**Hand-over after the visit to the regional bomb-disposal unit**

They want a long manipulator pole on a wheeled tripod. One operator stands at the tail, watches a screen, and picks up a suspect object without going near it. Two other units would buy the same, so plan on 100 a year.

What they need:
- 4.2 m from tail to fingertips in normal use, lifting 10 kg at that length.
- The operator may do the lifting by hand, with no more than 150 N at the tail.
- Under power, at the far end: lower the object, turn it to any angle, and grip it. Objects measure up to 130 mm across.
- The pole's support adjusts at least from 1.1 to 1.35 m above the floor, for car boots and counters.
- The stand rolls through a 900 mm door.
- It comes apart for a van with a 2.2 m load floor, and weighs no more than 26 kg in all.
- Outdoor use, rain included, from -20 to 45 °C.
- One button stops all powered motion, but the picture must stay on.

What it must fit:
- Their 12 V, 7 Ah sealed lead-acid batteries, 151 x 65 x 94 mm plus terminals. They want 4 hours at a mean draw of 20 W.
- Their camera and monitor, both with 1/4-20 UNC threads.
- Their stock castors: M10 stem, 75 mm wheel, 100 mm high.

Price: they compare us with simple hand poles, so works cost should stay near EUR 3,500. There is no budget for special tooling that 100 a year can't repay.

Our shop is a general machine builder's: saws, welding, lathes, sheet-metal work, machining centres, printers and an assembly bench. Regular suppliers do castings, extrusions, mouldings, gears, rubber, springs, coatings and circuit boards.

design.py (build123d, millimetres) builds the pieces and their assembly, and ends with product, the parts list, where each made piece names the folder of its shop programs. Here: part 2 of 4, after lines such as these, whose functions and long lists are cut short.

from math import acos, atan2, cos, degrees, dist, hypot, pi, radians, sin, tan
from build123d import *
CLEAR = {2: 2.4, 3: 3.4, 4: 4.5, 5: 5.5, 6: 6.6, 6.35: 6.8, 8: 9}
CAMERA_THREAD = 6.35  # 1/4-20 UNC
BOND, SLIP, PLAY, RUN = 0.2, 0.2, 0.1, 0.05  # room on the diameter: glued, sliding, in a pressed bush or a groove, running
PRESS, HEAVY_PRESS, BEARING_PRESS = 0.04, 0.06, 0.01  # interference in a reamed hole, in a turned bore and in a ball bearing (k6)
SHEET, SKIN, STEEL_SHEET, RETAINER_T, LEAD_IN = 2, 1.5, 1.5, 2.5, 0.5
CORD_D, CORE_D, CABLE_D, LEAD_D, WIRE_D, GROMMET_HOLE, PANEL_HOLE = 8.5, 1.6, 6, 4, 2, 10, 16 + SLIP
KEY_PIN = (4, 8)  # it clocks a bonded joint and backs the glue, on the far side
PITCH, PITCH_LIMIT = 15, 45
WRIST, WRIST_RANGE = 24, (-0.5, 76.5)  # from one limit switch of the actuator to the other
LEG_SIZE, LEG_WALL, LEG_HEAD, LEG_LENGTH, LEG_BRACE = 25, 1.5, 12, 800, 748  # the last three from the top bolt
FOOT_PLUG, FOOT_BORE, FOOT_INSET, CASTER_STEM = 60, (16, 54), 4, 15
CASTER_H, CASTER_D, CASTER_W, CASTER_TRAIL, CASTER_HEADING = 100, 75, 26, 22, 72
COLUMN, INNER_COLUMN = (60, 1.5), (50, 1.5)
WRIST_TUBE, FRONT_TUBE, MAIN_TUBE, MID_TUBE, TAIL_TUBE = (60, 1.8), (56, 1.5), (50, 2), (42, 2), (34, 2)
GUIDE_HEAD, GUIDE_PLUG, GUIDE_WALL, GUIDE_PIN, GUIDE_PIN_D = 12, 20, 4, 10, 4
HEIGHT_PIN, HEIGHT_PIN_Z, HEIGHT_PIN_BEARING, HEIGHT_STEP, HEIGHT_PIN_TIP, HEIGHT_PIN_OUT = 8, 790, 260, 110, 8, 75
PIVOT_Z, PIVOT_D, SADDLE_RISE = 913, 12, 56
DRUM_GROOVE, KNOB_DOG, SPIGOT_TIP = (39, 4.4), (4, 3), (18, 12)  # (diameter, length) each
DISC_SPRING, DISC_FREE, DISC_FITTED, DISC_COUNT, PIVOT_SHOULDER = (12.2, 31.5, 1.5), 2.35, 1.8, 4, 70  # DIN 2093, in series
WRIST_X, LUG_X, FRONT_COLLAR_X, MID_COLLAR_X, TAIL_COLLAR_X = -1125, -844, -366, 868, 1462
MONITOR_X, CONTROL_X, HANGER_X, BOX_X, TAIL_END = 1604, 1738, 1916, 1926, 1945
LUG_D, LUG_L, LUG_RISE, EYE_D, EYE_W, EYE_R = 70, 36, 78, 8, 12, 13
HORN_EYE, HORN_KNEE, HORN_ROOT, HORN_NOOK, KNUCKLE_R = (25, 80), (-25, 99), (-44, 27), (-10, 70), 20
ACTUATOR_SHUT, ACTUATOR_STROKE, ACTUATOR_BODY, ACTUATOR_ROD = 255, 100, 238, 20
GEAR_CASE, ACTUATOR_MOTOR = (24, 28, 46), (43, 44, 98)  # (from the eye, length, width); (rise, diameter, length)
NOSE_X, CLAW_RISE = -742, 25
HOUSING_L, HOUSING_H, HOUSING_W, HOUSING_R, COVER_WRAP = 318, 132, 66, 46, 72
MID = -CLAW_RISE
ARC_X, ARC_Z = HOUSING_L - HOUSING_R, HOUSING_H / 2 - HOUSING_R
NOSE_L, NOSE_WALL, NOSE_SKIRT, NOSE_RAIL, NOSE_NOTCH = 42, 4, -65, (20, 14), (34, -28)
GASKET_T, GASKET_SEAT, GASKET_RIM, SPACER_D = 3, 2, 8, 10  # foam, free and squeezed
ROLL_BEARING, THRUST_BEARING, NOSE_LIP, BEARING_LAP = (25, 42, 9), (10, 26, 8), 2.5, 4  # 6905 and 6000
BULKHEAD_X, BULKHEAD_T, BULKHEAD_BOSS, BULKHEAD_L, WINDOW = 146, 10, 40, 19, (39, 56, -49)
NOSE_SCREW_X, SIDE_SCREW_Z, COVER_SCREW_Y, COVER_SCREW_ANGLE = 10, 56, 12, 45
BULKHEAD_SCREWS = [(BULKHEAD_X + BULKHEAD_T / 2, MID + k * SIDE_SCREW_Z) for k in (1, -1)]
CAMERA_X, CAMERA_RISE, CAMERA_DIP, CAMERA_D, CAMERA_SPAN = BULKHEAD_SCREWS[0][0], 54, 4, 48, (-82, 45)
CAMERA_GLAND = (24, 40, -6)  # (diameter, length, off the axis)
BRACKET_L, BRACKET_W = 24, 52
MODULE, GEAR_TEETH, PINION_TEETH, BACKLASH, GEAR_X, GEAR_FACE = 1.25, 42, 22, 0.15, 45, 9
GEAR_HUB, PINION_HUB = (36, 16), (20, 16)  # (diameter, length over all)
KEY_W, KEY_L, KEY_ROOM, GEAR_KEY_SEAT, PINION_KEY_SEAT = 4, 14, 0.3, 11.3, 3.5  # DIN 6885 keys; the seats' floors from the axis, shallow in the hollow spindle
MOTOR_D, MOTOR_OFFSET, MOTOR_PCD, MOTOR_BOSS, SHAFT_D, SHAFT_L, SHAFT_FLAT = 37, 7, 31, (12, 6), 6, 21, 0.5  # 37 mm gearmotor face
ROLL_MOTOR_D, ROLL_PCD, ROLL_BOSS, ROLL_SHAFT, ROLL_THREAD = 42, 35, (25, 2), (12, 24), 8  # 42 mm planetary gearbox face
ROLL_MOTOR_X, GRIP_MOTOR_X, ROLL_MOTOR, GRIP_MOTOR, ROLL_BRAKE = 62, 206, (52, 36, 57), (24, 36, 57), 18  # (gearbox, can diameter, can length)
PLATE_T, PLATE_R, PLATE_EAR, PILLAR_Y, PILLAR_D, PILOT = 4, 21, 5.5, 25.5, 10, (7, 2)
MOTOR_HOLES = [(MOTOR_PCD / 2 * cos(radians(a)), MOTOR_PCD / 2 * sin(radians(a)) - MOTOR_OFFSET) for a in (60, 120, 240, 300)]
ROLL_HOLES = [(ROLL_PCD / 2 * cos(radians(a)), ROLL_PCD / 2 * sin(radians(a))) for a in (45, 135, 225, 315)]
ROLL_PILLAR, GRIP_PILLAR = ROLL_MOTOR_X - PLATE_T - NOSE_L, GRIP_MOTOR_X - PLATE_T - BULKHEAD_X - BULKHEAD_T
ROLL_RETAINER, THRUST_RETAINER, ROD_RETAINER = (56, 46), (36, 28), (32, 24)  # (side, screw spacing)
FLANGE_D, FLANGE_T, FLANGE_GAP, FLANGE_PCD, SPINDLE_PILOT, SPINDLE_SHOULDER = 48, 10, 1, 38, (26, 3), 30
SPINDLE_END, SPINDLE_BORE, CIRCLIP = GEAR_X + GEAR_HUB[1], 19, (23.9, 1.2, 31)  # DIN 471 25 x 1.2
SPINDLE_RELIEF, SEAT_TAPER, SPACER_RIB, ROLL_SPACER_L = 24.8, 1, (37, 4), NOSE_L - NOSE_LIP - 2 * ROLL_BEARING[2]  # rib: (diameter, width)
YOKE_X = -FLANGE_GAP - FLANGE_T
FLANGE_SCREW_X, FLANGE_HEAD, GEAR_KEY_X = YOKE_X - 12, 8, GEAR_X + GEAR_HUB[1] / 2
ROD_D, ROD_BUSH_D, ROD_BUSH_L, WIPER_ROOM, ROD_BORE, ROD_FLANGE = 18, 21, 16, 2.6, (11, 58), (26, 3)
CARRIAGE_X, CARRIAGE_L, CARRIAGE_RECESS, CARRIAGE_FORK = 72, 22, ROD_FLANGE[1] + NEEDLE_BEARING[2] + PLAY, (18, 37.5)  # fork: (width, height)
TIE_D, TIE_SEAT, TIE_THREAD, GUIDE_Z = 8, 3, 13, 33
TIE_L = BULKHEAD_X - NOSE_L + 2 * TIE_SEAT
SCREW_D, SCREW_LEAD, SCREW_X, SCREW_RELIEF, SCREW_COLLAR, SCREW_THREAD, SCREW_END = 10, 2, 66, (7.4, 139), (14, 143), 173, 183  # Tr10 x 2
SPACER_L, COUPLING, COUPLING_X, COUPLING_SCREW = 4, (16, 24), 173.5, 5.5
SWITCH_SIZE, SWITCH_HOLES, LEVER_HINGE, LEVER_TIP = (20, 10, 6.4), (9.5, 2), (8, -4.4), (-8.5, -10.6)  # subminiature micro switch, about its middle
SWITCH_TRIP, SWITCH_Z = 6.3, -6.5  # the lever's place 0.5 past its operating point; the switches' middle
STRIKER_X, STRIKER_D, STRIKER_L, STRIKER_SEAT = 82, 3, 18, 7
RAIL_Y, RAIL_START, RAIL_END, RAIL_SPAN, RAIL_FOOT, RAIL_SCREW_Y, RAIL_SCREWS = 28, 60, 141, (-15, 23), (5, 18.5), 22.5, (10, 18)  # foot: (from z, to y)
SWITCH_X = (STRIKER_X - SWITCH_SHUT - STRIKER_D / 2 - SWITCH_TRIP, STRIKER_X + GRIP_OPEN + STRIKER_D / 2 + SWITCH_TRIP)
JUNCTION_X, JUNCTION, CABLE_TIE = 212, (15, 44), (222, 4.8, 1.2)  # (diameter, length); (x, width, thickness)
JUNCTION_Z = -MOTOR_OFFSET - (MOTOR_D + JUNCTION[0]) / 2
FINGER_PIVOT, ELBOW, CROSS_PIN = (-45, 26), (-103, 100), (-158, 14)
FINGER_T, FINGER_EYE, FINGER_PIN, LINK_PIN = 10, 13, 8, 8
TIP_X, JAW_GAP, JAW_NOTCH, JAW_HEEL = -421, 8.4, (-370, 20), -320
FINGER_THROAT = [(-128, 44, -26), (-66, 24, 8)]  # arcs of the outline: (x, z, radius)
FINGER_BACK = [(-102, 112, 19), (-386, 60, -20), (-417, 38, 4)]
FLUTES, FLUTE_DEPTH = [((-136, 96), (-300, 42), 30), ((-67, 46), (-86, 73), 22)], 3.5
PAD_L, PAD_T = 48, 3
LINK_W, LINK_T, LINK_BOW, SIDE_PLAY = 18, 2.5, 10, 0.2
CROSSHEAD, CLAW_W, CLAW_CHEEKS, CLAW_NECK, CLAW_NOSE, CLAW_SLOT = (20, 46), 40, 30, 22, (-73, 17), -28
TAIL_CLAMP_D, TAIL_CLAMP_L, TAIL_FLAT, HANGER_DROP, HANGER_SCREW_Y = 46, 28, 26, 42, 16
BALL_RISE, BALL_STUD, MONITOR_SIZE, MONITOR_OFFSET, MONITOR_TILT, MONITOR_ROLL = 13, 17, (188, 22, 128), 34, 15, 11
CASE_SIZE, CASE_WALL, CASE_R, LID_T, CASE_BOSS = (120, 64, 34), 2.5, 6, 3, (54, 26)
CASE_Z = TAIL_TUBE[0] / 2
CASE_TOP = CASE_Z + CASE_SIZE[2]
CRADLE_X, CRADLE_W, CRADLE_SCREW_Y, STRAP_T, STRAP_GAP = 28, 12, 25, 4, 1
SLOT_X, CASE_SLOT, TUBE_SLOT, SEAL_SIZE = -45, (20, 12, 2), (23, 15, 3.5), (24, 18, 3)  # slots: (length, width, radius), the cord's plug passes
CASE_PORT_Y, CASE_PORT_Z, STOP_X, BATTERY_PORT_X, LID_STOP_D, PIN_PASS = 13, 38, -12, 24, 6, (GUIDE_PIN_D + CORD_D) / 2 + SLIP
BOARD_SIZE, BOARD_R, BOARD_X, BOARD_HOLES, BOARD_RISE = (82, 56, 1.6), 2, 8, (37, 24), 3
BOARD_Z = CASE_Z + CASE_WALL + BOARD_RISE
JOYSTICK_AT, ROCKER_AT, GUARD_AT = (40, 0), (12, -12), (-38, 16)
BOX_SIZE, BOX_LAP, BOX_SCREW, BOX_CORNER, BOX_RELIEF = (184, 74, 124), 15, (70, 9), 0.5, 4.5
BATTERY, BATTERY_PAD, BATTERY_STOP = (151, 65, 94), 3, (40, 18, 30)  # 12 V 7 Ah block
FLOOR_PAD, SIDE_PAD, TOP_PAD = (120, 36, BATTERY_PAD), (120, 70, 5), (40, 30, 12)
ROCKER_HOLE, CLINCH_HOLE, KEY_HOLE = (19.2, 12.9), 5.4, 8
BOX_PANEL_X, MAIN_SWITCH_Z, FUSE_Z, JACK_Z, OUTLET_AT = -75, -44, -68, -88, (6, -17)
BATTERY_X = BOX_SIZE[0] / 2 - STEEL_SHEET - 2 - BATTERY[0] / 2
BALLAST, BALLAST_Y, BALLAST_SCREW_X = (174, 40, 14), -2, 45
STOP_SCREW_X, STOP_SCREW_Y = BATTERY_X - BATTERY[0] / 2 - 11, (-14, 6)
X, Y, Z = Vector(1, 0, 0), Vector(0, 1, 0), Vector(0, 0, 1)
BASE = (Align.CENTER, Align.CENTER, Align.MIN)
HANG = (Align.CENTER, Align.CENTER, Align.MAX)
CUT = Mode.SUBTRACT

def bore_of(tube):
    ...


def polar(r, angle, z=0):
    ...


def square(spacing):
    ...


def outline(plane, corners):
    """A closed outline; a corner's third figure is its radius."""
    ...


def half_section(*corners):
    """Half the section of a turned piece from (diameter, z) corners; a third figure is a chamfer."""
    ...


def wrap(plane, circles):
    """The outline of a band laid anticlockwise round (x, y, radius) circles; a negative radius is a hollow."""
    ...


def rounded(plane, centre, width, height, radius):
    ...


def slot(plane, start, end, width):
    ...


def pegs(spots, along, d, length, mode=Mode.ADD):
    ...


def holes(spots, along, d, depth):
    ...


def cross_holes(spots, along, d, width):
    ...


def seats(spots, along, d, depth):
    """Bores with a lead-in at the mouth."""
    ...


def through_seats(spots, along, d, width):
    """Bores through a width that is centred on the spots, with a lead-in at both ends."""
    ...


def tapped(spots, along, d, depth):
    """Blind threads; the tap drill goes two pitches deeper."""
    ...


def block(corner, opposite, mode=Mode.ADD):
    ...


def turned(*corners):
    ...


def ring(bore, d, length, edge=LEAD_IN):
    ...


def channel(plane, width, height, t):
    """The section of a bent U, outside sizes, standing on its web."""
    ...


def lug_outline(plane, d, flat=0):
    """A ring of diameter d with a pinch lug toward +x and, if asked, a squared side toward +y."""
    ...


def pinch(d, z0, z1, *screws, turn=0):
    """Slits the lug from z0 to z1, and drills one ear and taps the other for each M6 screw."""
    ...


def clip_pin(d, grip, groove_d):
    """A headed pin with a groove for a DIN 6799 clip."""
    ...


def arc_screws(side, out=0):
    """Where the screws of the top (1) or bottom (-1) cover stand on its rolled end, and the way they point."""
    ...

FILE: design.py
def make_cover():
    """A strip between the side gaskets, bedded in sealant on the blocks and rolled down at the back; z is measured from the housing's middle."""
    h, r = HOUSING_H / 2, HOUSING_R
    with BuildPart() as strip:
        block((0, -HOUSING_W / 2, h - SKIN), (ARC_X, HOUSING_W / 2, h))
        revolve(strip.faces().sort_by(Axis.X)[-1], Axis((ARC_X, 0, ARC_Z), Y), COVER_WRAP)
        holes([(x, k * COVER_SCREW_Y, h) for x in (NOSE_SCREW_X, BULKHEAD_SCREWS[0][0]) for k in (1, -1)], -Z, CLEAR[3], SKIN)
        spots, way = arc_screws(1, SKIN + 1)
        holes([spot - Z * MID for spot in spots], way, CLEAR[3], r / 4)
    return strip.part


def make_camera_bracket():
    width = BRACKET_W + 2 * SHEET
    with BuildPart() as bracket:
        extrude(channel(Plane.YZ, width, CAMERA_RISE + BRACKET_L / 2, SHEET), BRACKET_L / 2, both=True)
        extrude(wrap(Plane.XZ, [(BRACKET_L / 2, 0, 0), (0, CAMERA_RISE, BRACKET_L / 2), (-BRACKET_L / 2, 0, 0)]), width, both=True, mode=Mode.INTERSECT)
        cross_holes([(0, 0, CAMERA_RISE)], Y, CLEAR[CAMERA_THREAD], width)
        holes([(0, k * COVER_SCREW_Y, 0) for k in (1, -1)], Z, CLEAR[3], SHEET)
    return bracket.part


# ================================================================ roll and grip drives
def retainer(size, bore):
    with BuildPart() as plate:
        extrude(rounded(Plane.XY, (0, 0), size[0], size[0], 4), RETAINER_T, dir=Z)
        holes([(0, 0, 0)], Z, bore, RETAINER_T)
        holes([(x, y, 0) for x, y in square(size[1])], Z, CLEAR[3], RETAINER_T)
    return plate.part


def make_roll_retainer():
    return retainer(ROLL_RETAINER, ROLL_BEARING[1] - BEARING_LAP)


def make_thrust_retainer():
    return retainer(THRUST_RETAINER, THRUST_BEARING[1] - BEARING_LAP)


def make_rod_retainer():
    return retainer(ROD_RETAINER, ROD_D + 1)


def make_bearing_spacer():
    return ring(ROLL_BEARING[1] - BEARING_LAP, ROLL_BEARING[1] - SLIP, ROLL_SPACER_L, 0.3)


def make_inner_spacer():
    """The spindle is pressed in against a tube under the rear inner ring, and this backs the front one. Its rib centres it until then."""
    bore, d, (rib_d, rib) = ROLL_BEARING[0] + SLIP, SPINDLE_SHOULDER, SPACER_RIB
    low, high = (ROLL_SPACER_L - rib) / 2, (ROLL_SPACER_L + rib) / 2
    return turned((bore, 0, LEAD_IN), (d, 0, 0.3), (d, low), (rib_d, low, LEAD_IN), (rib_d, high, LEAD_IN), (d, high), (d, ROLL_SPACER_L, 0.3),
        (bore, ROLL_SPACER_L, LEAD_IN))


def spindle_section():
    """Only the two seats are a press fit; the tail passes the bearings freely, also where the rod's bush swells it."""
    seat, front, groove = ROLL_BEARING[0] + BEARING_PRESS, YOKE_X - SPINDLE_PILOT[1], NOSE_L + PLAY
    pilot, bush, tail = SPINDLE_PILOT[0] - RUN, front + WIPER_ROOM + ROD_BUSH_L, ROLL_BEARING[0] - RUN
    start, end = NOSE_LIP + ROLL_BEARING[2], NOSE_L - ROLL_BEARING[2]
    return [
        (ROD_BUSH_D, front, 0.3), (pilot, front, LEAD_IN), (pilot, YOKE_X), (FLANGE_D, YOKE_X, LEAD_IN), (FLANGE_D, -FLANGE_GAP, LEAD_IN),
        (SPINDLE_SHOULDER, -FLANGE_GAP), (SPINDLE_SHOULDER, NOSE_LIP), (seat, NOSE_LIP), (seat, start), (SPINDLE_RELIEF, start), (SPINDLE_RELIEF, end),
        (seat, end), (seat, groove - SEAT_TAPER), (tail, groove), (CIRCLIP[0], groove), (CIRCLIP[0], groove + CIRCLIP[1] + PLAY),
        (tail, groove + CIRCLIP[1] + PLAY), (tail, SPINDLE_END, LEAD_IN), (ROD_BUSH_D, SPINDLE_END, 0.3),
        (ROD_BUSH_D, SPINDLE_END - ROD_BUSH_L), (SPINDLE_BORE, SPINDLE_END - ROD_BUSH_L), (SPINDLE_BORE, bush), (ROD_BUSH_D, bush),
    ]


def flange_screws(z):
    return [polar(FLANGE_PCD / 2, a, z) for a in (45, 135, 225, 315)]


def key_outline(plane):
    half = (KEY_L - KEY_W) / 2
    return slot(plane, (-half, 0), (half, 0), KEY_W)


def make_spindle():
    flat = ROLL_BEARING[0] / 2 - SHAFT_FLAT
    with BuildPart() as spindle:
        revolve(half_section(*spindle_section()), Axis.Z)
        holes(flange_screws(YOKE_X), Z, 4, FLANGE_T)
        block((flat, -ROD_D, GEAR_X + GEAR_FACE), (ROD_D, ROD_D, SPINDLE_END), CUT)
        extrude(key_outline(Plane((0, -GEAR_KEY_SEAT, GEAR_KEY_X), x_dir=Z, z_dir=-Y)), KEY_W, dir=-Y, mode=CUT)
    return spindle.part


def make_rod_bush():
    """Its bore is turned over size by what the press closes it, so the coated rod keeps 0.08 of play."""
    return ring(ROD_D + HEAVY_PRESS, ROD_BUSH_D + HEAVY_PRESS, ROD_BUSH_L, 0.3)


def gear_outline(teeth):
    """Involute teeth of 20 degrees, the first one on +x."""
    pitch_r = MODULE * teeth / 2
    base, tip, root = pitch_r * cos(radians(20)), pitch_r + MODULE, pitch_r - 1.25 * MODULE

    def half_angle(r):
        pressure = acos(min(base / r, 1))
        return degrees((pi * MODULE - BACKLASH) / 4 / pitch_r + tan(radians(20)) - radians(20) - tan(pressure) + pressure)

    start = max(base, root)
    with BuildSketch() as sketch:
        with BuildLine():
            for n in range(teeth):
                turn, step = n * 360 / teeth, 360 / teeth
                for k in (1, -1):
                    ThreePointArc(*[polar(r, turn + k * half_angle(r)) for r in (start, (start + tip) / 2, tip)])
                    if root < base:
                        Line(polar(root, turn + k * half_angle(base)), polar(base, turn + k * half_angle(base)))
                ThreePointArc(*[polar(tip, turn + k * half_angle(tip)) for k in (-1, 0, 1)])
                ThreePointArc(polar(root, turn + half_angle(start)), polar(root, turn + step / 2), polar(root, turn + step - half_angle(start)))
        make_face()
    return sketch.sketch


def gear_blank(teeth, hub, bore):
    tip = MODULE * (teeth + 2)
    return [(bore, 0), (tip, 0), (tip, GEAR_FACE), (hub[0], GEAR_FACE), (hub[0], hub[1], 0.3), (bore, hub[1], 0.3)]


def gear(teeth, hub, bore, key_seat):
    """A key carries its torque, and a set screw keeps it in place."""
    with BuildPart() as wheel:
        extrude(gear_outline(teeth), GEAR_FACE, dir=Z)
        holes([(0, 0, 0)], Z, hub[0], GEAR_FACE)
        revolve(half_section((bore, 0), (hub[0], 0), *gear_blank(teeth, hub, bore)[-2:]), Axis.Z)
        block((0, -KEY_W / 2, 0), (key_seat + KEY_W + KEY_ROOM, KEY_W / 2, hub[1]), CUT)
        holes([(0, 0, (GEAR_FACE + hub[1]) / 2)], Y, 4, hub[0])
    return wheel.part


def make_roll_gear():
    return gear(GEAR_TEETH, GEAR_HUB, ROLL_BEARING[0], GEAR_KEY_SEAT)


def make_roll_pinion():
    return gear(PINION_TEETH, PINION_HUB, ROLL_SHAFT[0], PINION_KEY_SEAT)


def motor_plate(offset, boss, spots, screw):
    """About the motor's shaft; the motor lies on z = 0."""
    pillars = [(k * PILLAR_Y, -offset, PLATE_T) for k in (1, -1)]
    middle, (right, left) = (0, -offset, PLATE_R), [(x, y, PLATE_EAR) for x, y, _ in pillars]
    with BuildPart() as plate:
        extrude(wrap(Plane.XY, [right, middle, left, middle]), PLATE_T, dir=Z)
        seats([(0, 0, 0)], Z, boss, PLATE_T)
        holes([(x, y, 0) for x, y in spots], Z, CLEAR[screw], PLATE_T)
        holes(pillars, -Z, CLEAR[4], PLATE_T)
        holes(pillars, -Z, PILOT[0], PILOT[1] + SLIP)
    return plate.part


def make_motor_plate():
    return motor_plate(MOTOR_OFFSET, MOTOR_BOSS[0], MOTOR_HOLES, 3)


def make_roll_plate():
    return motor_plate(0, ROLL_BOSS[0], ROLL_HOLES, 4)


def pillar(length):
    d, pilot = PILOT[0] - RUN, PILOT[1]
    return turned((CLEAR[4], -pilot), (d, -pilot, 0.3), (d, 0), (PILLAR_D, 0), (PILLAR_D, length), (d, length), (d, length + pilot, 0.3),
        (CLEAR[4], length + pilot))


def make_roll_pillar():
    return pillar(ROLL_PILLAR)


def make_grip_pillar():
    return pillar(GRIP_PILLAR)


def make_tie_bar():
    pilot, seat = TIE_D - RUN, TIE_SEAT + 1
    with BuildPart() as bar:
        revolve(half_section((0, 0), (pilot, 0, 0.3), (pilot, seat), (TIE_D, seat), (TIE_D, TIE_L - seat), (pilot, TIE_L - seat), (pilot, TIE_L, 0.3),
            (0, TIE_L)), Axis.Z)
        tapped([(0, 0, 0)], Z, 4, TIE_THREAD)
        tapped([(0, 0, TIE_L)], -Z, 4, TIE_THREAD)
    return bar.part


def make_lead_screw():
    seat, end = THRUST_BEARING[0], SHAFT_D - RUN / 2
    with BuildPart() as screw:
        revolve(half_section(
            (0, SCREW_X), (SCREW_D, SCREW_X, 1.3), (SCREW_D, SCREW_RELIEF[1]), SCREW_RELIEF, (SCREW_RELIEF[0], SCREW_COLLAR[1]), SCREW_COLLAR,
            (SCREW_COLLAR[0], BULKHEAD_X), (seat, BULKHEAD_X), (seat, SCREW_THREAD, 0.7), (end, SCREW_THREAD), (end, SCREW_END, LEAD_IN), (0, SCREW_END)),
            Axis.Z)
        block((SHAFT_D / 2 - SHAFT_FLAT, -seat, SCREW_THREAD + 2), (seat, seat, SCREW_END), CUT)
    return screw.part


def make_screw_spacer():
    return ring(THRUST_BEARING[0] + SLIP, SCREW_COLLAR[0], SPACER_L, 0.3)


def make_coupling():
    d, length = COUPLING
    with BuildPart() as coupling:
        revolve(half_section((SHAFT_D, 0, 0.3), (d, 0, LEAD_IN), (d, length, LEAD_IN), (SHAFT_D, length, 0.3)), Axis.Z)
        holes([(0, 0, COUPLING_SCREW), (0, 0, length - COUPLING_SCREW)], X, 4, d)
    return coupling.part


def make_nut_carriage():
    """The lead screw's nut; it pushes the rod through the needle bearing in its recess, and its fork rides on the top tie bar."""
    half, (fork_w, fork_h) = ROD_RETAINER[0] / 2, CARRIAGE_FORK
    side = [(-half, half, 4), (half, half, 4), (GUIDE_Z - TIE_D, fork_w / 2, 4), (fork_h, fork_w / 2, 2)]
    with BuildPart() as nut:
        extrude(outline(Plane.XY, [(x, -y, *r) for x, y, *r in side] + side[::-1]), CARRIAGE_L, dir=Z)
        extrude(slot(Plane.XY, (GUIDE_Z - LEAD_IN, 0), (fork_h, 0), TIE_D + SLIP), CARRIAGE_L, dir=Z, mode=CUT)
        holes([(0, 0, 0)], Z, SCREW_D, CARRIAGE_L)
        seats([(0, 0, 0)], Z, ROD_FLANGE[0] + 2 * SLIP, CARRIAGE_RECESS)
        tapped([(x, y, 0) for x, y in square(ROD_RETAINER[1])], Z, 3, 7)
        holes([(0, -half, STRIKER_X - CARRIAGE_X)], Y, STRIKER_D, STRIKER_SEAT)
        with Locations(Plane((0, STRIKER_SEAT - half, STRIKER_X - CARRIAGE_X), z_dir=Y)):
            Cone(STRIKER_D / 2, 0, 0.3 * STRIKER_D, align=BASE, mode=CUT)  # the drill's point
    return nut.part


ROD_START = CROSS_PIN[0] + CROSSHEAD[0] / 2


def make_push_rod():
    d, end = ROD_D - PLAY, CARRIAGE_X + ROD_FLANGE[1]
    with BuildPart() as rod:
        revolve(half_section((0, ROD_START), (d, ROD_START, 1), (d, CARRIAGE_X), (ROD_FLANGE[0], CARRIAGE_X), (ROD_FLANGE[0], end, 0.3), (0, end)), Axis.Z)
        holes([(0, 0, end)], -Z, *ROD_BORE)
        tapped([(0, 0, ROD_START)], Z, 6, 12)
    return rod.part


def switch_screws():
    """(x, z) of the switches' screws; the levers face each other, and the carriage's striker runs head-on into them."""
    return [(x + out * SWITCH_HOLES[1], SWITCH_Z + k * SWITCH_HOLES[0] / 2) for x, out in zip(SWITCH_X, (-1, 1)) for k in (1, -1)]


def make_switch_rail():
    (low, high), (foot_z, foot_y), t = RAIL_SPAN, RAIL_FOOT, SHEET
    plan = [(RAIL_START, RAIL_Y), (BULKHEAD_X - t, RAIL_Y, t), (BULKHEAD_X - t, foot_y), (BULKHEAD_X, foot_y), (BULKHEAD_X, RAIL_Y + t, 2 * t),
        (RAIL_START, RAIL_Y + t)]
    with BuildPart() as rail:
        extrude(outline(Plane.XY.offset(foot_z), plan), high - foot_z, dir=Z)
        block((RAIL_START, RAIL_Y, low), (RAIL_END, RAIL_Y + t, foot_z))
        holes([(BULKHEAD_X, RAIL_SCREW_Y, z) for z in RAIL_SCREWS], -X, CLEAR[3], t)
        holes([(x, RAIL_Y, z) for x, z in switch_screws()], Y, 2, t)
    return rail.part


# ================================================================ claw
def make_claw_yoke():
    """Its four screws go in from the front, past the fingers; with them and the crosshead's screw out, the claw comes off and frees the wiper ring."""
    (pivot_x, pivot_z), (nose_x, nose_z), gap = FINGER_PIVOT, CLAW_NOSE, FINGER_T + 2 * SIDE_PLAY
    side = [(YOKE_X, -CLAW_NECK, 0), (YOKE_X, CLAW_NECK, 0), (pivot_x, pivot_z, FINGER_EYE), (nose_x + 4, nose_z - 4, 4), (nose_x + 4, 4 - nose_z, 4),
        (pivot_x, -pivot_z, FINGER_EYE)]
    with BuildPart() as yoke:
        extrude(wrap(Plane.XZ, side), CLAW_W / 2, both=True)
        block((nose_x, -gap / 2, -2 * CLAW_W), (CLAW_SLOT, gap / 2, 2 * CLAW_W), CUT)
        for k in (1, -1):
            block((nose_x, k * CLAW_CHEEKS / 2, -2 * CLAW_W), (CLAW_SLOT, k * CLAW_W, 2 * CLAW_W), CUT)
        through_seats([(pivot_x, 0, k * pivot_z) for k in (1, -1)], Y, FINGER_PIN, CLAW_CHEEKS)
        holes([(YOKE_X, 0, 0)], -X, SPINDLE_BORE, -nose_x)
        seats([(YOKE_X, 0, 0)], -X, SPINDLE_PILOT[0], SPINDLE_PILOT[1] + SLIP)
        holes([(YOKE_X, p.X, p.Y) for p in flange_screws(0)], -X, CLEAR[4], -nose_x)
        holes([(FLANGE_SCREW_X, p.X, p.Y) for p in flange_screws(0)], -X, FLANGE_HEAD, -nose_x)
    return yoke.part


def jaw_faces():
    """The two faces of the jaw's shallow V, each from its front end to its back."""
    return [((TIP_X, JAW_GAP + PAD_T), JAW_NOTCH), (JAW_NOTCH, (JAW_HEEL, JAW_GAP + PAD_T))]


def finger_outline():
    (tip, notch), (_, heel) = jaw_faces()
    return wrap(Plane.XY, [(*tip, 0), (*notch, 0), (*heel, 0), *FINGER_THROAT, (*FINGER_PIVOT, FINGER_EYE), *FINGER_BACK])


def make_finger():
    with BuildPart() as finger:
        extrude(finger_outline(), FINGER_T / 2, both=True)
        for k in (1, -1):
            for start, end, width in FLUTES:
                extrude(slot(Plane.XY.offset(k * FINGER_T / 2), start, end, width), FLUTE_DEPTH, dir=-k * Z, mode=CUT)
        cross_holes([(*FINGER_PIVOT, 0)], Z, FINGER_PIN, FINGER_T)
        cross_holes([(*ELBOW, 0)], Z, LINK_PIN, FINGER_T)
    return finger.part


def make_finger_pad():
    with BuildPart() as pad:
        extrude(rounded(Plane.XY, (0, 0), PAD_L, FINGER_T, 1), PAD_T, dir=Z)
    return pad.part


LINK_SPAN = dist(CROSS_PIN, ELBOW)


def make_link():
    with BuildPart() as link:
        with BuildSketch():
            SlotArc(Edge.make_three_point_arc((0, 0), (LINK_SPAN / 2, LINK_BOW), (LINK_SPAN, 0)), LINK_W)
        extrude(amount=LINK_T, dir=Z)
        holes([(0, 0, 0), (LINK_SPAN, 0, 0)], Z, LINK_PIN, LINK_T)
    return link.part


def make_link_pin():
    return clip_pin(LINK_PIN, FINGER_T + 2 * (LINK_T + SIDE_PLAY), 6)


def make_crosshead():
    with BuildPart() as head:
        extrude(rounded(Plane.XY, (0, 0), *CROSSHEAD, 8), FINGER_T / 2, both=True)
        through_seats([(0, k * CROSS_PIN[1], 0) for k in (1, -1)], Z, LINK_PIN, FINGER_T)
        cross_holes([(0, 0, 0)], X, CLEAR[6], CROSSHEAD[0])
    return head.part


# ================================================================ tail
def tube_clamp(flat):
    with BuildPart() as clamp:
        extrude(lug_outline(Plane.XY, TAIL_CLAMP_D, flat), TAIL_CLAMP_L / 2, both=True)
        through_seats([(0, 0, 0)], Z, TAIL_TUBE[0] + SLIP, TAIL_CLAMP_L)
        pinch(TAIL_CLAMP_D, -TAIL_CLAMP_L / 2, TAIL_CLAMP_L / 2, 0)
    return clamp.part


def make_tail_clamp():
    """Carries the monitor's ball head on a 1/4-20 thread."""
    with BuildPart() as clamp:
        add(tube_clamp(TAIL_FLAT))
        holes([(0, 0, 0)], Y, CAMERA_THREAD, TAIL_FLAT)
    return clamp.part


def make_box_hanger():
    """Carries the battery box 25 mm under the tube, so that a hand closes round the tube in front of it."""
    with BuildPart() as hanger:
        add(tube_clamp(HANGER_DROP))
        tapped([(k * HANGER_SCREW_Y, HANGER_DROP, 0) for k in (1, -1)], -Y, 5, 10)
    return hanger.part


def four(x, y, z, centre=0):
    return [(centre + i * x, j * y, z) for i in (1, -1) for j in (1, -1)]

def make_control_case():
    (length, width, height), floor = CASE_SIZE, CASE_Z + CASE_WALL
    spigot = (TUBE_SLOT[0] - 2 * SLIP, TUBE_SLOT[1] - 2 * SLIP, TUBE_SLOT[2] - SLIP)
    with BuildPart() as case:
        extrude(rounded(Plane.XY.offset(CASE_Z), (0, 0), length, width, CASE_R), height, dir=Z)
        extrude(rounded(Plane.XY.offset(floor), (0, 0), length - 2 * CASE_WALL, width - 2 * CASE_WALL, CASE_R - CASE_WALL), height, dir=Z, mode=CUT)
        for k in (1, -1):
            extrude(rounded(Plane.XY.offset(STRAP_GAP), (k * CRADLE_X, 0), CRADLE_W, 2 * CRADLE_SCREW_Y + CRADLE_W, 3), CASE_Z - STRAP_GAP, dir=Z)
        cross_holes([(0, 0, 0)], X, TAIL_TUBE[0], length)
        holes(four(CRADLE_X, CRADLE_SCREW_Y, STRAP_GAP), Z, 5, 9)  # M4 inserts
        pegs(four(*CASE_BOSS, floor), Z, 9, height - CASE_WALL)
        holes(four(*CASE_BOSS, CASE_TOP), -Z, 4, 7)  # M3 inserts
        pegs(four(*BOARD_HOLES, floor, BOARD_X), Z, 6.5, BOARD_RISE)
        holes(four(*BOARD_HOLES, BOARD_Z, BOARD_X), -Z, 2.3, BOARD_RISE + CASE_WALL)
        for size, mode in ((spigot, Mode.ADD), (CASE_SLOT, CUT)):  # a spigot keys into the tube and guards the cord
            extrude(rounded(Plane.XY.offset(floor), (SLOT_X, 0), *size), CASE_WALL + 4, dir=-Z, mode=mode)
        holes([(-length / 2, k * CASE_PORT_Y, CASE_PORT_Z) for k in (1, -1)], X, GROMMET_HOLE, CASE_WALL)
        holes([(BATTERY_PORT_X, width / 2, CASE_PORT_Z)], -Y, GROMMET_HOLE, CASE_WALL)
        holes([(STOP_X, width / 2, CASE_PORT_Z)], -Y, PANEL_HOLE, CASE_WALL)
    return case.part


def make_control_lid():
    with BuildPart() as lid:
        extrude(rounded(Plane.XY, (0, 0), *CASE_SIZE[:2], CASE_R), LID_T, dir=Z)
        fillet(lid.edges().group_by(Axis.Z)[-1], 1.5)
        pegs(four(*CASE_BOSS, 0), -Z, LID_STOP_D, GASKET_SEAT)  # they set the gasket's squeeze
        holes(four(*CASE_BOSS, -GASKET_SEAT), Z, CLEAR[3], LID_T + GASKET_SEAT)
        holes([(*JOYSTICK_AT, 0), (*GUARD_AT, 0)], Z, 12 + SLIP, LID_T)
        with Locations(ROCKER_AT):
            Box(*ROCKER_HOLE, LID_T, align=BASE, mode=CUT)
    return lid.part


def make_lid_gasket():
    """Closed-cell foam on the case's rim, squeezed by a third"""
    length, width, _ = CASE_SIZE
    with BuildPart() as gasket:
        extrude(rounded(Plane.XY, (0, 0), length, width, CASE_R), GASKET_T, dir=Z)
        extrude(rounded(Plane.XY, (0, 0), length - 2 * CASE_WALL - 1, width - 2 * CASE_WALL - 1, 3 * CASE_R), GASKET_T, dir=Z, mode=CUT)
        holes(four(*CASE_BOSS, 0), Z, LID_STOP_D + SLIP, GASKET_T)
    return gasket.part


def make_cable_seal():
    """Goes round the cord by a knife cut to its edge, and is bonded over the slot in the case's floor"""
    with BuildPart() as seal:
        extrude(rounded(Plane.XY, (SLOT_X, 0), *SEAL_SIZE[:2], 3), SEAL_SIZE[2], dir=Z)
        holes([(SLOT_X, 0, 0)], Z, CORD_D, SEAL_SIZE[2])
    return seal.part


def make_case_strap():
    r = TAIL_TUBE[0] / 2
    with BuildPart() as strap:
        pegs([(-CRADLE_W / 2, 0, 0)], X, 2 * (r + STRAP_T), CRADLE_W)
        split(bisect_by=Plane.XY.offset(-STRAP_GAP), keep=Keep.BOTTOM)
        extrude(rounded(Plane.XY.offset(-STRAP_GAP), (0, 0), CRADLE_W, 2 * CRADLE_SCREW_Y + CRADLE_W, 3), STRAP_T, dir=-Z)
        cross_holes([(0, 0, 0)], X, 2 * r, CRADLE_W)
        holes([(0, k * CRADLE_SCREW_Y, 0) for k in (1, -1)], -Z, CLEAR[4], r)
    return strap.part


def make_driver_board():
    with BuildPart() as board:
        extrude(rounded(Plane.XY, (0, 0), *BOARD_SIZE[:2], BOARD_R), BOARD_SIZE[2], dir=Z)
        holes(four(*BOARD_HOLES, 0), Z, 3.2, BOARD_SIZE[2])
    return board.part


def lid_screws(z):
    return [(k * BOX_SCREW[0], BOX_SCREW[1] - BOX_SIZE[1] / 2 - STEEL_SHEET, z) for k in (1, -1)]


def make_battery_box():
    """A tray on its side, open toward -y; its origin is the middle of its top. Its open seams vent the battery and drain it."""
    (length, width, height), t = BOX_SIZE, STEEL_SHEET
    back, hanger = width / 2, [(HANGER_X - BOX_X, k * HANGER_SCREW_Y) for k in (1, -1)]
    with BuildPart() as box:
        extrude(channel(Plane((0, back, -height / 2), x_dir=Z, z_dir=X), height, width - t, t), length / 2 - 2 * t - BOX_CORNER, both=True)
        extrude(channel(Plane((0, back, -height / 2), x_dir=X, z_dir=-Z), length, width, t), height / 2 - 2 * t - BOX_CORNER, both=True)
        for z in (0, t - height):
            block((-length / 2, t - back, z), (length / 2, back - BOX_RELIEF, z - t))
        for x in (-length / 2, length / 2 - t):
            block((x, -back, -t - BOX_CORNER), (x + t, back - BOX_RELIEF, t + BOX_CORNER - height))
        holes([(x, y, 0) for x, y in hanger], -Z, CLEAR[5], t)
        holes([(x, y, -height) for x, y in hanger], Z, KEY_HOLE, t)  # the key's way to the hanger screws
        holes(lid_screws(0), -Z, CLINCH_HOLE, height)
        holes([(k * BALLAST_SCREW_X, BALLAST_Y, -height) for k in (1, -1)], Z, CLEAR[5], t)
        holes([(-length / 2, *OUTLET_AT)], X, PANEL_HOLE, t)
        holes([(BOX_PANEL_X, back, FUSE_Z)], -Y, 12 + SLIP, t)
        holes([(BOX_PANEL_X, back, JACK_Z)], -Y, 8 + SLIP, t)
        with Locations((BOX_PANEL_X, back, MAIN_SWITCH_Z)):
            Box(ROCKER_HOLE[1], 2 * t, ROCKER_HOLE[0], mode=CUT)
    return box.part


def make_box_lid():
    (length, width, height), t = BOX_SIZE, STEEL_SHEET
    with BuildPart() as lid:
        extrude(channel(Plane((0, -width / 2 - t, -height / 2), x_dir=Z, z_dir=-X), height + 2 * t + SLIP, BOX_LAP, t), length / 2, both=True)
        holes(lid_screws(2 * t), -Z, CLEAR[4], 2 * height)
    return lid.part


def make_battery_stop():
    """An angle that keeps the battery off the switches"""
    (width, foot, height), t = BATTERY_STOP, STEEL_SHEET
    with BuildPart() as stop:
        extrude(outline(Plane.XZ, [(-foot, 0), (0, 0, 2 * t), (0, height), (-t, height), (-t, t, t), (-foot, t)]), width / 2, both=True)
        holes([(STOP_SCREW_X - BATTERY_X + BATTERY[0] / 2, y - sum(STOP_SCREW_Y) / 2, 0) for y in STOP_SCREW_Y], Z, CLEAR[4], t)
    return stop.part


def make_ballast_plate():
    """With the battery it balances the claw at the middle of the wrist's swing"""
    with BuildPart() as plate:
        extrude(rounded(Plane.XY, (0, BALLAST_Y), *BALLAST[:2], 4), BALLAST[2], dir=Z)
        holes([(k * BALLAST_SCREW_X, BALLAST_Y, 0) for k in (1, -1)], Z, 5, BALLAST[2])
        holes([(STOP_SCREW_X, y, 0) for y in STOP_SCREW_Y], Z, 4, BALLAST[2])
    return plate.part


def foam(length, width, t):
    with BuildPart() as pad:
        extrude(rounded(Plane.XY, (0, 0), length, width, 3), t, dir=Z)
    return pad.part


def make_floor_pad():
    return foam(*FLOOR_PAD)


def make_side_pad():
    return foam(*SIDE_PAD)


def make_top_pad():
    return foam(*TOP_PAD)


# ================================================================ standard parts
CAP_HEADS = {2: (3.8, 1.5), 4: (7, 3), 6: (10, 5), 8: (13, 6)}  # ISO 4762: head, key
BUTTON_HEADS = {3: (5.7, 1.65, 2), 4: (7.6, 2.2, 2.5), 5: (9.5, 2.75, 3), 6: (10.5, 3.3, 4), 6.35: (11, 3.4, 4), 8: (14, 4.4, 5)}  # ISO 7380: head, height, key
PANEL_NUT = 3
LOCK_NUTS = {6: (10, 5.2, 7), 10: (16, 8.4, 11.4)}  # ISO 7040: flats, hexagon, height


def hexagon(z, flats, height, mode=Mode.ADD):
    with BuildSketch(Plane.XY.offset(z)) as sketch:
        RegularPolygon(flats / 2, 6, major_radius=False)
    extrude(sketch.sketch, height, mode=mode)


def socket_screw(d, length, head, key, shoulder=()):
    with BuildPart() as screw:
        revolve(half_section((0, -length), (d, -length, d / 10), *(shoulder or [(d, 0)]), *head, (0, head[-1][1])), Axis.Z)
        hexagon(head[-1][1], key, -head[-1][1] / 2, CUT)
    return screw.part


def cap_screw(d, length):
    head, key = CAP_HEADS[d]
    return socket_screw(d, length, [(head, 0), (head, d, d / 10)], key)


def button_screw(d, length):
    head, height, key = BUTTON_HEADS[d]
    return socket_screw(d, length, [(head, 0), (head, 0.15 * height), (0.85 * head, 0.55 * height), (0.5 * head, height)], key)


def shoulder_screw(d, length, thread, thread_l, head, height):
    return socket_screw(thread, length + thread_l, [(head, 0), (head, height, 0.6)], d / 2, [(thread, -length), (d - PRESS, -length, 0.3), (d - PRESS, 0)])


def set_screw(d, length):
    return turned((0, -length), (d, -length, d / 8), (d, 0), (d / 2, 0), (d / 2, -d / 2), (0, -d / 2))


def nut(d, flats, body, height):
    with BuildPart() as piece:
        hexagon(0, flats, body)
        if height > body:
            Cylinder(0.45 * flats, height, align=BASE)
        holes([(0, 0, 0)], Z, d, height)
    return piece.part


def plain_ring(bore, d, length):
    return turned((bore, 0), (d, 0), (d, length), (bore, length))


def make_key_pin():
    d, length = KEY_PIN
    return turned((0, -length), (d + PRESS, -length, LEAD_IN), (d + PRESS, 0, 0.3), (0, 0))


def make_gear_key():
    with BuildPart() as key:
        extrude(key_outline(Plane.XY), KEY_W, dir=Z)
    return key.part


def make_disc_spring():
    """As fitted, with its inner edge on z = 0."""
    bore, d, t = DISC_SPRING
    return turned((bore, 0), (d, DISC_FITTED - t), (d, DISC_FITTED), (bore, t))


def make_height_pin():
    d, length = HEIGHT_PIN - RUN, COLUMN[0] + HEIGHT_PIN_TIP
    return turned((0, -length), (d, -length, 1), (d, 0), (13, 0), (13, 14), (24, 17), (24, 21, 1), (8, 21), (8, 26, 1), (0, 26))


def spring_pin(length, d=GUIDE_PIN_D):
    return ring(0.6 * d, d, length, d / 16)


def panel_nut(d):
    return nut(d, d + 3, PANEL_NUT, PANEL_NUT)


def clip(groove, d, t, mouth):
    with BuildPart() as piece:
        add(plain_ring(groove, d, t))
        block((0, -mouth / 2, 0), (d, mouth / 2, t), CUT)
    return piece.part


def bearing_rings(size, split_d):
    bore, d, width = size
    return plain_ring(bore, split_d, width), plain_ring(split_d + 0.6, d, width)


def make_wiper():
    with BuildPart() as wiper:
        Torus(ROD_D / 2 + 1, 1)
    return wiper.part


def make_clinch_nut():
    return turned((4, -0.9), (CLINCH_HOLE, -0.9), (CLINCH_HOLE, 0), (7.9, 0), (7.9, 2), (4, 2))


def insert(d, length):
    return turned((d, -length), (d + 1, -length), (d + 1, 0), (d, 0))


def make_board_screw():
    return turned((0, -6.5), (0.6, -6.5), (2.9, -4.2), (2.9, 0), (5.5, 0), (5.5, 1.4), (3.6, 2.4), (0, 2.4))


HAND_THREAD, THUMB_THREAD, KNOB_THREAD, NUT_THREAD = 20, 8, 18, 16


def make_t_screw():
    with BuildPart() as screw:
        revolve(half_section((0, -HAND_THREAD), (6, -HAND_THREAD, 0.6), (6, 0), (12, 0), (10, 26), (0, 26)), Axis.Z)
        extrude(slot(Plane.XY.offset(22), (-15, 0), (15, 0), 11), 9, dir=Z)
    return screw.part


def make_clamp_lever():
    with BuildPart() as lever:
        revolve(half_section((0, -HAND_THREAD), (6, -HAND_THREAD, 0.6), (6, 0), (12, 0), (12, 8), (15, 10), (15, 22, 2), (0, 22)), Axis.Z)
        extrude(wrap(Plane.XZ, [(4, 15, 5), (70, 27, 4)]), 4.5, both=True)
    return lever.part


def make_thumb_screw():
    return turned((0, -THUMB_THREAD), (4, -THUMB_THREAD, 0.5), (4, 0), (10, 0), (10, 6), (20, 6, 0.6), (20, 11, 0.6), (0, 11))


def make_pan_knob():
    dog_d, dog = KNOB_DOG
    with BuildPart() as knob:
        revolve(half_section((0, -KNOB_THREAD), (dog_d, -KNOB_THREAD, 0.3), (dog_d, dog - KNOB_THREAD), (6, dog - KNOB_THREAD, 0.6), (6, 0), (12, 0), (12, 6),
            (25, 8), (25, 16, 1.5), (0, 16)), Axis.Z)
        holes([polar(14, turn, 6) for turn in range(0, 360, 60)], Z, 8, 10)
    return knob.part


def make_friction_lever():
    with BuildPart() as lever:
        revolve(half_section((10, 0), (18, 0), (18, 10), (23, 12), (23, 34, 3), (0, 34), (0, NUT_THREAD), (10, NUT_THREAD)), Axis.Z)
        extrude(wrap(Plane.XZ, [(4, 25, 7), (75, 42, 5)]), 5.5, both=True)
    return lever.part


def make_lead_bush():
    d = GROMMET_HOLE + PRESS
    return turned((LEAD_D, 1.5), (GROMMET_HOLE + 4, 1.5, 0.7), (GROMMET_HOLE + 4, 0), (d, 0), (d, -7, LEAD_IN), (LEAD_D, -7))


def grommet(bore, wall, d=GROMMET_HOLE):
    return turned((bore, 1.5), (d + 4, 1.5, 0.7), (d + 4, 0), (d, 0), (d, -wall), (d + 2.5, -wall), (d, -wall - 2), (bore, -wall - 2))


def make_leg_cap():
    inside = LEG_SIZE - 2 * LEG_WALL + PRESS
    with BuildPart() as cap:
        extrude(rounded(Plane.XY, (0, 0), LEG_SIZE, LEG_SIZE, LEG_WALL), 3, dir=Z)
        Box(inside, inside, 7, align=HANG)
    return cap.part


def make_tail_cap():
    d, plug = TAIL_TUBE[0], bore_of(TAIL_TUBE) + PRESS
    return turned((0, 5), (d, 5, 2), (d, 0), (plug, 0), (plug, -12, 1), (plug - 4, -12), (plug - 4, 0), (0, 0))


# ================================================================ bought units
AXLE = (-CASTER_TRAIL, 0, CASTER_D / 2 - CASTER_H)


def make_caster_stem():
    return turned((0, CASTER_STEM), (10, CASTER_STEM, 0.8), (10, 0), (24, 0), (24, -3), (42, -5), (44, -10), (14, -10), (14, -16.2), (28, -16.2), (28, -19),
        (0, -19))


def make_caster_fork():
    leg = CASTER_W / 2 + 5
    with BuildPart() as fork:
        revolve(half_section((14.1, -10.1), (50, -10.1, 2), (50, -22), (44, -22), (44, -16.1), (14.1, -16.1)), Axis.Z)
        for k in (1, -1):
            extrude(wrap(Plane.XZ.offset(k * leg), [(AXLE[0], AXLE[2], 11), (14, -14, 0), (-16, -14, 0)]), 2.5, dir=-k * Y)
        pegs([Vector(AXLE) - Y * (leg + 5)], Y, 8, 2 * leg + 10)
        for k in (1, -1):
            pegs([Vector(AXLE) + Y * k * (CASTER_W / 2 + SLIP)], k * Y, 13, 10)
        block((-58, -12, -21), (-22, 12, -18.5))
    return fork.part


def make_caster_wheel():
    w, d = CASTER_W / 2, CASTER_D
    return turned((8.1, -w), (20, -w), (22, -5), (50, -5), (52, -w), (d, -w, 4), (d, w, 4), (52, w), (50, 5), (22, 5), (20, w), (8.1, w))


PISTON = (26, 175, 12)  # the actuator's nut: (diameter, from the rod's eye, length)
ACTUATOR_PLUG = (14, 9, 12)  # beside the motor's end boss: (off its axis, diameter, length)


def make_actuator_case():
    """About its rear eye, the rod toward -x."""
    (start, length, width), (rise, can_d, can_l) = GEAR_CASE, ACTUATOR_MOTOR
    front = -start - length
    with BuildPart() as case:
        extrude(slot(Plane.YZ.offset(-start), (0, 0), (0, rise), width + 2), length, dir=-X)
        fillet(case.edges().group_by(Axis.X)[-1], 3)
        extrude(slot(Plane.YZ.offset(-start - 10), (0, 0), (0, rise), width + 4), 2, dir=-X)
        extrude(wrap(Plane.XZ, [(-start, 10, 0), (-start, -10, 0), (0, 0, 10)]), EYE_W / 2, both=True)
        extrude(rounded(Plane.YZ.offset(front), (0, 0), 34, 35, 11), ACTUATOR_BODY + front, dir=-X)
        extrude(rounded(Plane.YZ.offset(-ACTUATOR_BODY), (0, 0), 36, 37, 12), 9, dir=X)
        for y, z in [(k * 17, j * 5) for k in (1, -1) for j in (1, -1)]:  # the flutes of the extruded tube
            holes([(front, y, z)], -X, 2, ACTUATOR_BODY + front - 9)
        pegs([(front, 0, rise)], -X, can_d - 1, can_l)
        for offset, run in ((0, can_l - 9), (can_l - 8, 8)):  # the motor's can and its end cap
            pegs([(front - offset, 0, rise)], -X, can_d, run)
        pegs([(front - can_l, 0, rise)], -X, 14, 3)
        pegs([(front - can_l, ACTUATOR_PLUG[0], rise)], -X, *ACTUATOR_PLUG[1:])
        pegs([(-start, k * 12, z) for k in (1, -1) for z in (17, rise + 11)], X, 6, 1.5)
        cross_holes([(0, 0, 0)], Y, EYE_D, EYE_W)
        holes([(-ACTUATOR_BODY, 0, 0)], X, ACTUATOR_ROD + PLAY, ACTUATOR_STROKE)
        holes([(PISTON[1] + PISTON[2] - ACTUATOR_SHUT, 0, 0)], -X, PISTON[0] + PLAY, ACTUATOR_STROKE + PISTON[2])
    return case.part


def make_actuator_rod():
    with BuildPart() as rod:
        pegs([(-10, 0, 0)], X, ACTUATOR_ROD, PISTON[1] + 10)
        for k in (1, -1):
            block((-10, k * EYE_W / 2, -10), (EYE_R + 3, k * 10, 10), CUT)
        extrude(wrap(Plane.XZ, [(0, 0, 10), (PISTON[1], -11, 0), (PISTON[1], 11, 0)]), ACTUATOR_ROD, both=True, mode=Mode.INTERSECT)
        pegs([(PISTON[1], 0, 0)], X, PISTON[0], PISTON[2])
        cross_holes([(0, 0, 0)], Y, EYE_D, EYE_W)
    return rod.part


def motor_body(d, offset, size, brake=0):
    """Gearbox, can, brake and tags, behind the mounting face on z = 0."""
    box_l, can_d, can_l = size
    end = -box_l - can_l - brake
    pegs([(0, -offset, 0)], -Z, d, box_l)
    pegs([(0, -offset, -box_l)], -Z, can_d, can_l)
    if brake:
        pegs([(0, -offset, end)], Z, can_d - 2, brake)
    pegs([(0, -offset, end)], -Z, 10, 3)
    with Locations(*[(k * 12, y - offset, end) for k in (1, -1) for y in ((0, -7) if brake else (0,))]):
        Box(0.8, 3, 4, align=HANG)


def make_grip_motor():
    with BuildPart() as motor:
        motor_body(MOTOR_D, MOTOR_OFFSET, GRIP_MOTOR)
        pegs([(0, 0, 0)], Z, MOTOR_BOSS[0] - RUN, MOTOR_BOSS[1])
        holes([(0, 0, MOTOR_BOSS[1])], -Z, SHAFT_D + RUN, 14)
        holes([(0, 0, -6)], -Z, 10, 4)
        holes([(x, y, 0) for x, y in MOTOR_HOLES], -Z, 3, 5)
    return motor.part


def make_roll_motor():
    with BuildPart() as motor:
        motor_body(ROLL_MOTOR_D, 0, ROLL_MOTOR, ROLL_BRAKE)
        pegs([(0, 0, 0)], Z, ROLL_BOSS[0] - RUN, ROLL_BOSS[1])
        holes([(0, 0, ROLL_BOSS[1])], -Z, ROLL_SHAFT[0] + RUN, 20)
        holes([(0, 0, -16)], -Z, 20, 4)
        holes([(x, y, 0) for x, y in ROLL_HOLES], -Z, 4, ROLL_THREAD)
    return motor.part


def make_roll_shaft():
    """With the key that it is sold with."""
    d, length = ROLL_SHAFT[0] - RUN / 2, ROLL_SHAFT[1]
    with BuildPart() as shaft:
        revolve(half_section((0, -19.9), (19.8, -19.9), (19.8, -16.1), (d, -16.1), (d, length, LEAD_IN), (0, length)), Axis.Z)
        extrude(key_outline(Plane((PINION_KEY_SEAT, 0, length - PINION_HUB[1] / 2), x_dir=Z, z_dir=X)), KEY_W, dir=X)
    return shaft.part


def make_motor_shaft():
    d = SHAFT_D - RUN / 2
    with BuildPart() as shaft:
        revolve(half_section((0, -9.9), (9.8, -9.9), (9.8, -6.1), (d, -6.1), (d, SHAFT_L, LEAD_IN), (0, SHAFT_L)), Axis.Z)
        block((SHAFT_D / 2 - SHAFT_FLAT, -d, SHAFT_L - 12), (d, d, SHAFT_L), CUT)
    return shaft.part


def make_limit_switch():
    with BuildPart() as switch:
        Box(*SWITCH_SIZE)
        with Locations(*[(x, SWITCH_SIZE[1] / 2, 0) for x in (-8, 0, 8)]):
            Box(0.6, 2, 3)
        cross_holes([(k * SWITCH_HOLES[0] / 2, SWITCH_HOLES[1], 0) for k in (1, -1)], Z, CLEAR[2], SWITCH_SIZE[2])
        cross_holes([(*LEVER_HINGE, 0)], Z, 2 + PLAY, 2 + RUN)
    return switch.part


def make_switch_lever():
    (x, y), (tip_x, tip_y), t = LEVER_HINGE, LEVER_TIP, 0.3
    with BuildPart() as lever:
        extrude(outline(Plane.XY, [LEVER_TIP, (x + t, y - 1.6), (x + t, y), (x, y), (x, y - 1.6 + t), (tip_x, tip_y + t)]), 2, both=True)
        pegs([(x, y, -2)], Z, 2, 4)
    return lever.part


def make_junction():
    d, length = JUNCTION
    return turned((0, 0), (d, 0, 2), (d, length / 2), (d - 1, length / 2), (d - 1, length, 1), (0, length))


def make_cable_tie():
    """Round the grip motor's gearbox and the connector."""
    x, width, t = CABLE_TIE
    with BuildPart() as tie:
        for extra, mode in ((t, Mode.ADD), (0, CUT)):
            band = wrap(Plane.YZ.offset(x), [(0, -MOTOR_OFFSET, MOTOR_D / 2 + extra), (0, JUNCTION_Z, JUNCTION[0] / 2 + extra)])
            extrude(band, width / 2, both=True, mode=mode)
    return tie.part


SOCKET_BACK, SOCKET_RIM, SOCKET_THREAD, CORD_PLUG_L, ELBOW_PLUG = 6, 20, 10, 46, (23, 32)  # elbow: (height of its leg, length)


def make_cord_socket():
    """It goes in from behind its wall, with the cord on it, and a nut holds it."""
    return turned((0, -SOCKET_BACK), (16, -SOCKET_BACK), (16, -2), (SOCKET_RIM, -2), (SOCKET_RIM, 0), (16, 0), (16, SOCKET_THREAD), (12, SOCKET_THREAD),
        (12, 1), (0, 1))


def plug_nose():
    return [(0, 1), (12, 1, LEAD_IN), (12, SOCKET_THREAD), (14, SOCKET_THREAD)]


def make_cord_plug():
    return turned(*plug_nose(), (14, CORD_PLUG_L - 10), (CORD_D + 2, CORD_PLUG_L), (0, CORD_PLUG_L))


def make_wrist_plug():
    height, length = ELBOW_PLUG
    with BuildPart() as plug:
        revolve(half_section(*plug_nose(), (14, height + 7, 1), (0, height + 7)), Axis.Z)
        pegs([(0, 0, height)], X, 12, length - 10)
        pegs([(0, 0, height)], X, 8, length)
    return plug.part


def make_camera():
    front, back = CAMERA_SPAN
    with BuildPart() as camera:
        pegs([(front, 0, 0)], X, CAMERA_D, back - front)
        fillet(camera.edges().group_by(Axis.X)[-1], 4)
        pegs([(front, 0, 0)], X, CAMERA_D + 3, 22)
        holes([(front, 0, 0)], X, CAMERA_D - 3, 8)
        pegs([(0, -BRACKET_W / 2, 0)], Y, 18, BRACKET_W)
        for k in (1, -1):
            holes([(0, k * BRACKET_W / 2, 0)], -k * Y, CAMERA_THREAD, 10)
    return camera.part


def make_camera_gland():
    d, length, _ = CAMERA_GLAND
    return turned((0, 0), (d, 0), (d, 5), (LEAD_D + 2, length), (0, length))


def make_camera_window():
    x = CAMERA_SPAN[0] + 8
    with BuildPart() as window:
        pegs([(x, 0, 0)], -X, CAMERA_D - 3, 2)
        pegs([(x, 0, 0)], -X, 16, 6)
        pegs([(x, polar(15, a).X, polar(15, a).Y) for a in range(0, 360, 30)], -X, 5, 4)
    return window.part


SCREEN = (156, 90, 72)  # 7-inch: (width, height, middle above the bottom)


def make_monitor():
    """About its 1/4-20 socket, the screen toward -y."""
    width, depth, height = MONITOR_SIZE
    face = Plane.XZ.offset(depth / 2)
    with BuildPart() as monitor:
        extrude(rounded(face, (-MONITOR_OFFSET, height / 2), width, height, 5), depth, dir=Y)
        chamfer(monitor.edges().group_by(Axis.Y)[-1], 3)
        extrude(rounded(face, (-MONITOR_OFFSET, SCREEN[2]), *SCREEN[:2], 1), 2, dir=Y, mode=CUT)
        pegs([(-MONITOR_OFFSET + k * 22, -depth / 2, 14) for k in range(-3, 4)], -Y, 9, 1.2)
        holes([(0, 0, 0)], Z, CAMERA_THREAD, 7)
    return monitor.part


def make_screen():
    with BuildPart() as screen:
        extrude(rounded(Plane.XZ.offset(MONITOR_SIZE[1] / 2 - 2), (-MONITOR_OFFSET, SCREEN[2]), *SCREEN[:2], 1), 1, dir=-Y)
    return screen.part


def make_ball_head():
    with BuildPart() as head:
        revolve(half_section((0, -7), (CAMERA_THREAD, -7, 0.5), (CAMERA_THREAD, 0), (30, 0), (30, BALL_RISE + 5, 3), (0, BALL_RISE + 5)), Axis.Z)
        pegs([(0, 12, 8)], Y, 6, 10)
        pegs([(0, 20, 8)], Y, 14, 8)
        with Locations((0, 0, BALL_RISE)):
            Sphere(9, mode=CUT)
    return head.part


def make_ball_stud():
    with BuildPart() as stud:
        Sphere(8.98)
        revolve(half_section((0, 0), (9, 0), (9, BALL_STUD - 7), (28, BALL_STUD - 5), (28, BALL_STUD), (CAMERA_THREAD, BALL_STUD),
            (CAMERA_THREAD, BALL_STUD + 5, 0.5), (0, BALL_STUD + 5)), Axis.Z)
    return stud.part


def make_joystick():
    with BuildPart() as stick:
        revolve(half_section((0, -LID_T), (12, -LID_T), (12, 5), (5, 5), (5, 26, 1), (0, 26)), Axis.Z)
        block((-11, -11, -LID_T), (11, 11, -LID_T - 13))
    return stick.part


def make_joystick_boot():
    """The rib under its rim is pressed flat on the lid."""
    return turned((12, 0), (19, 0), (20, -0.6), (23, -0.6), (25, 0), (25, 4), (18, 8), (17, 13), (11, 18), (9, 30, 2), (0, 30), (0, 26), (5, 26),
        (5, 16), (12, 11))


def rocker_switch(wall):
    """Two spring arms catch behind the wall."""
    edge = ROCKER_HOLE[0] / 2
    with BuildPart() as switch:
        Box(21, 15, 2, align=BASE)
        extrude(outline(Plane.XZ, [(-8.3, 2), (8.3, 2), (8.3, 5), (-8.3, 3)]), 5, both=True)
        Box(19, 12.7, 11, align=HANG)
        Box(7.8, 4.8, 17, align=HANG)
        for k in (1, -1):
            block((k * (edge - 2.2), -7, 0), (k * edge, 7, -9.5), CUT)
            arm = [(edge - 0.9, -9.5), (edge - 0.1, -9.5), (edge - 0.1, -6), (edge + 0.4, -wall), (edge - 0.9, -wall)]
            extrude(outline(Plane.XZ, [(k * x, z) for x, z in arm]), 3, both=True)
    return switch.part


def make_push_button():
    return turned((0, -14), (6, -14), (6, -10), (12, -10), (12, 0), (15, 0), (15, 2, 0.6), (9, 2), (9, 4, 0.6), (0, 4))


def make_stop_button():
    return turned((0, -22), (16, -22), (16, 0), (19, 0), (19, 4), (12, 4), (12, 9), (24, 10), (24, 15), (18, 18), (0, 18))


def make_fuse_holder():
    return turned((0, -32), (8, -32), (12, -24), (12, 0), (15, 0), (15, 3), (12, 3), (12, 10, 1), (0, 10))


def make_charge_socket():
    return turned((0, -13), (6.5, -13), (6.5, -8), (8, -8), (8, 0), (10, 0), (10, 2), (5.6, 2), (5.6, -6), (0, -6))


def make_socket_cap():
    d = 5.6 + SLIP
    return turned((0, -4), (d, -4, LEAD_IN), (d, 2), (13, 2), (13, 4.5, 1), (0, 4.5))


def make_battery_socket():
    return turned((0, -13), (16, -13), (16, 0), (19, 0), (19, 2), (15, 2), (15, 8), (0, 8))


def make_battery_plug():
    return turned((15, 2), (19, 2, 0.5), (19, 12), (16, 12), (16, 24), (10, 30), (0, 30), (0, 8), (15, 8))


def make_battery():
    length, width, height = BATTERY
    with BuildPart() as battery:
        extrude(rounded(Plane.XY, (0, 0), length, width, 3), height, dir=Z)
        with Locations(*[(12 - length / 2, k * 22, height) for k in (1, -1)]):
            Box(8, 6.3, 5, align=BASE)
    return battery.part


def make_pull_tab():
    """Stuck on the battery's top; its free end stands up behind the lid"""
    with BuildPart() as tab:
        extrude(outline(Plane.YZ, [(25, 0), (25, 0.5), (-10, 0.5), (-32, 7), (-32, 6.5), (-10, 0)]), 12.5, both=True)
    return tab.part


def make_lead_plug():
    return turned((0, 0), (10, 0), (16, 14), (16, 42, 1), (13, 42), (13, 54), (0, 54))


# ================================================================ frames
def at(frame, origin, z=Z, x=None):
    """A place in a frame: the piece's origin, and where its z and x point."""
    return frame * Location(Plane(origin=origin, z_dir=z, x_dir=x))


def point(frame, *spot):
    return list((frame * Pos(*spot)).position)


def way(frame, direction):
    return list((frame * Pos(direction)).position - frame.position)


WORLD = Location()
BOOM = Pos(0, 0, PIVOT_Z) * Rot(0, PITCH, 0) * Pos(0, 0, SADDLE_RISE)
ARM = BOOM * Pos(WRIST_X, 0, 0) * Rot(0, -WRIST, 0)
CLAW = ARM * Pos(NOSE_X, 0, CLAW_RISE)
HALVES = [CLAW, CLAW * Rot(180, 0, 0)]
HORN = (Pos(WRIST_X - LUG_X, 0, -LUG_RISE) * Rot(0, -WRIST, 0) * Pos(HORN_EYE[0], 0, HORN_EYE[1])).position
ACTUATOR = BOOM * Pos(LUG_X, 0, LUG_RISE) * Rot(0, degrees(atan2(HORN.Z, -HORN.X)), 0)
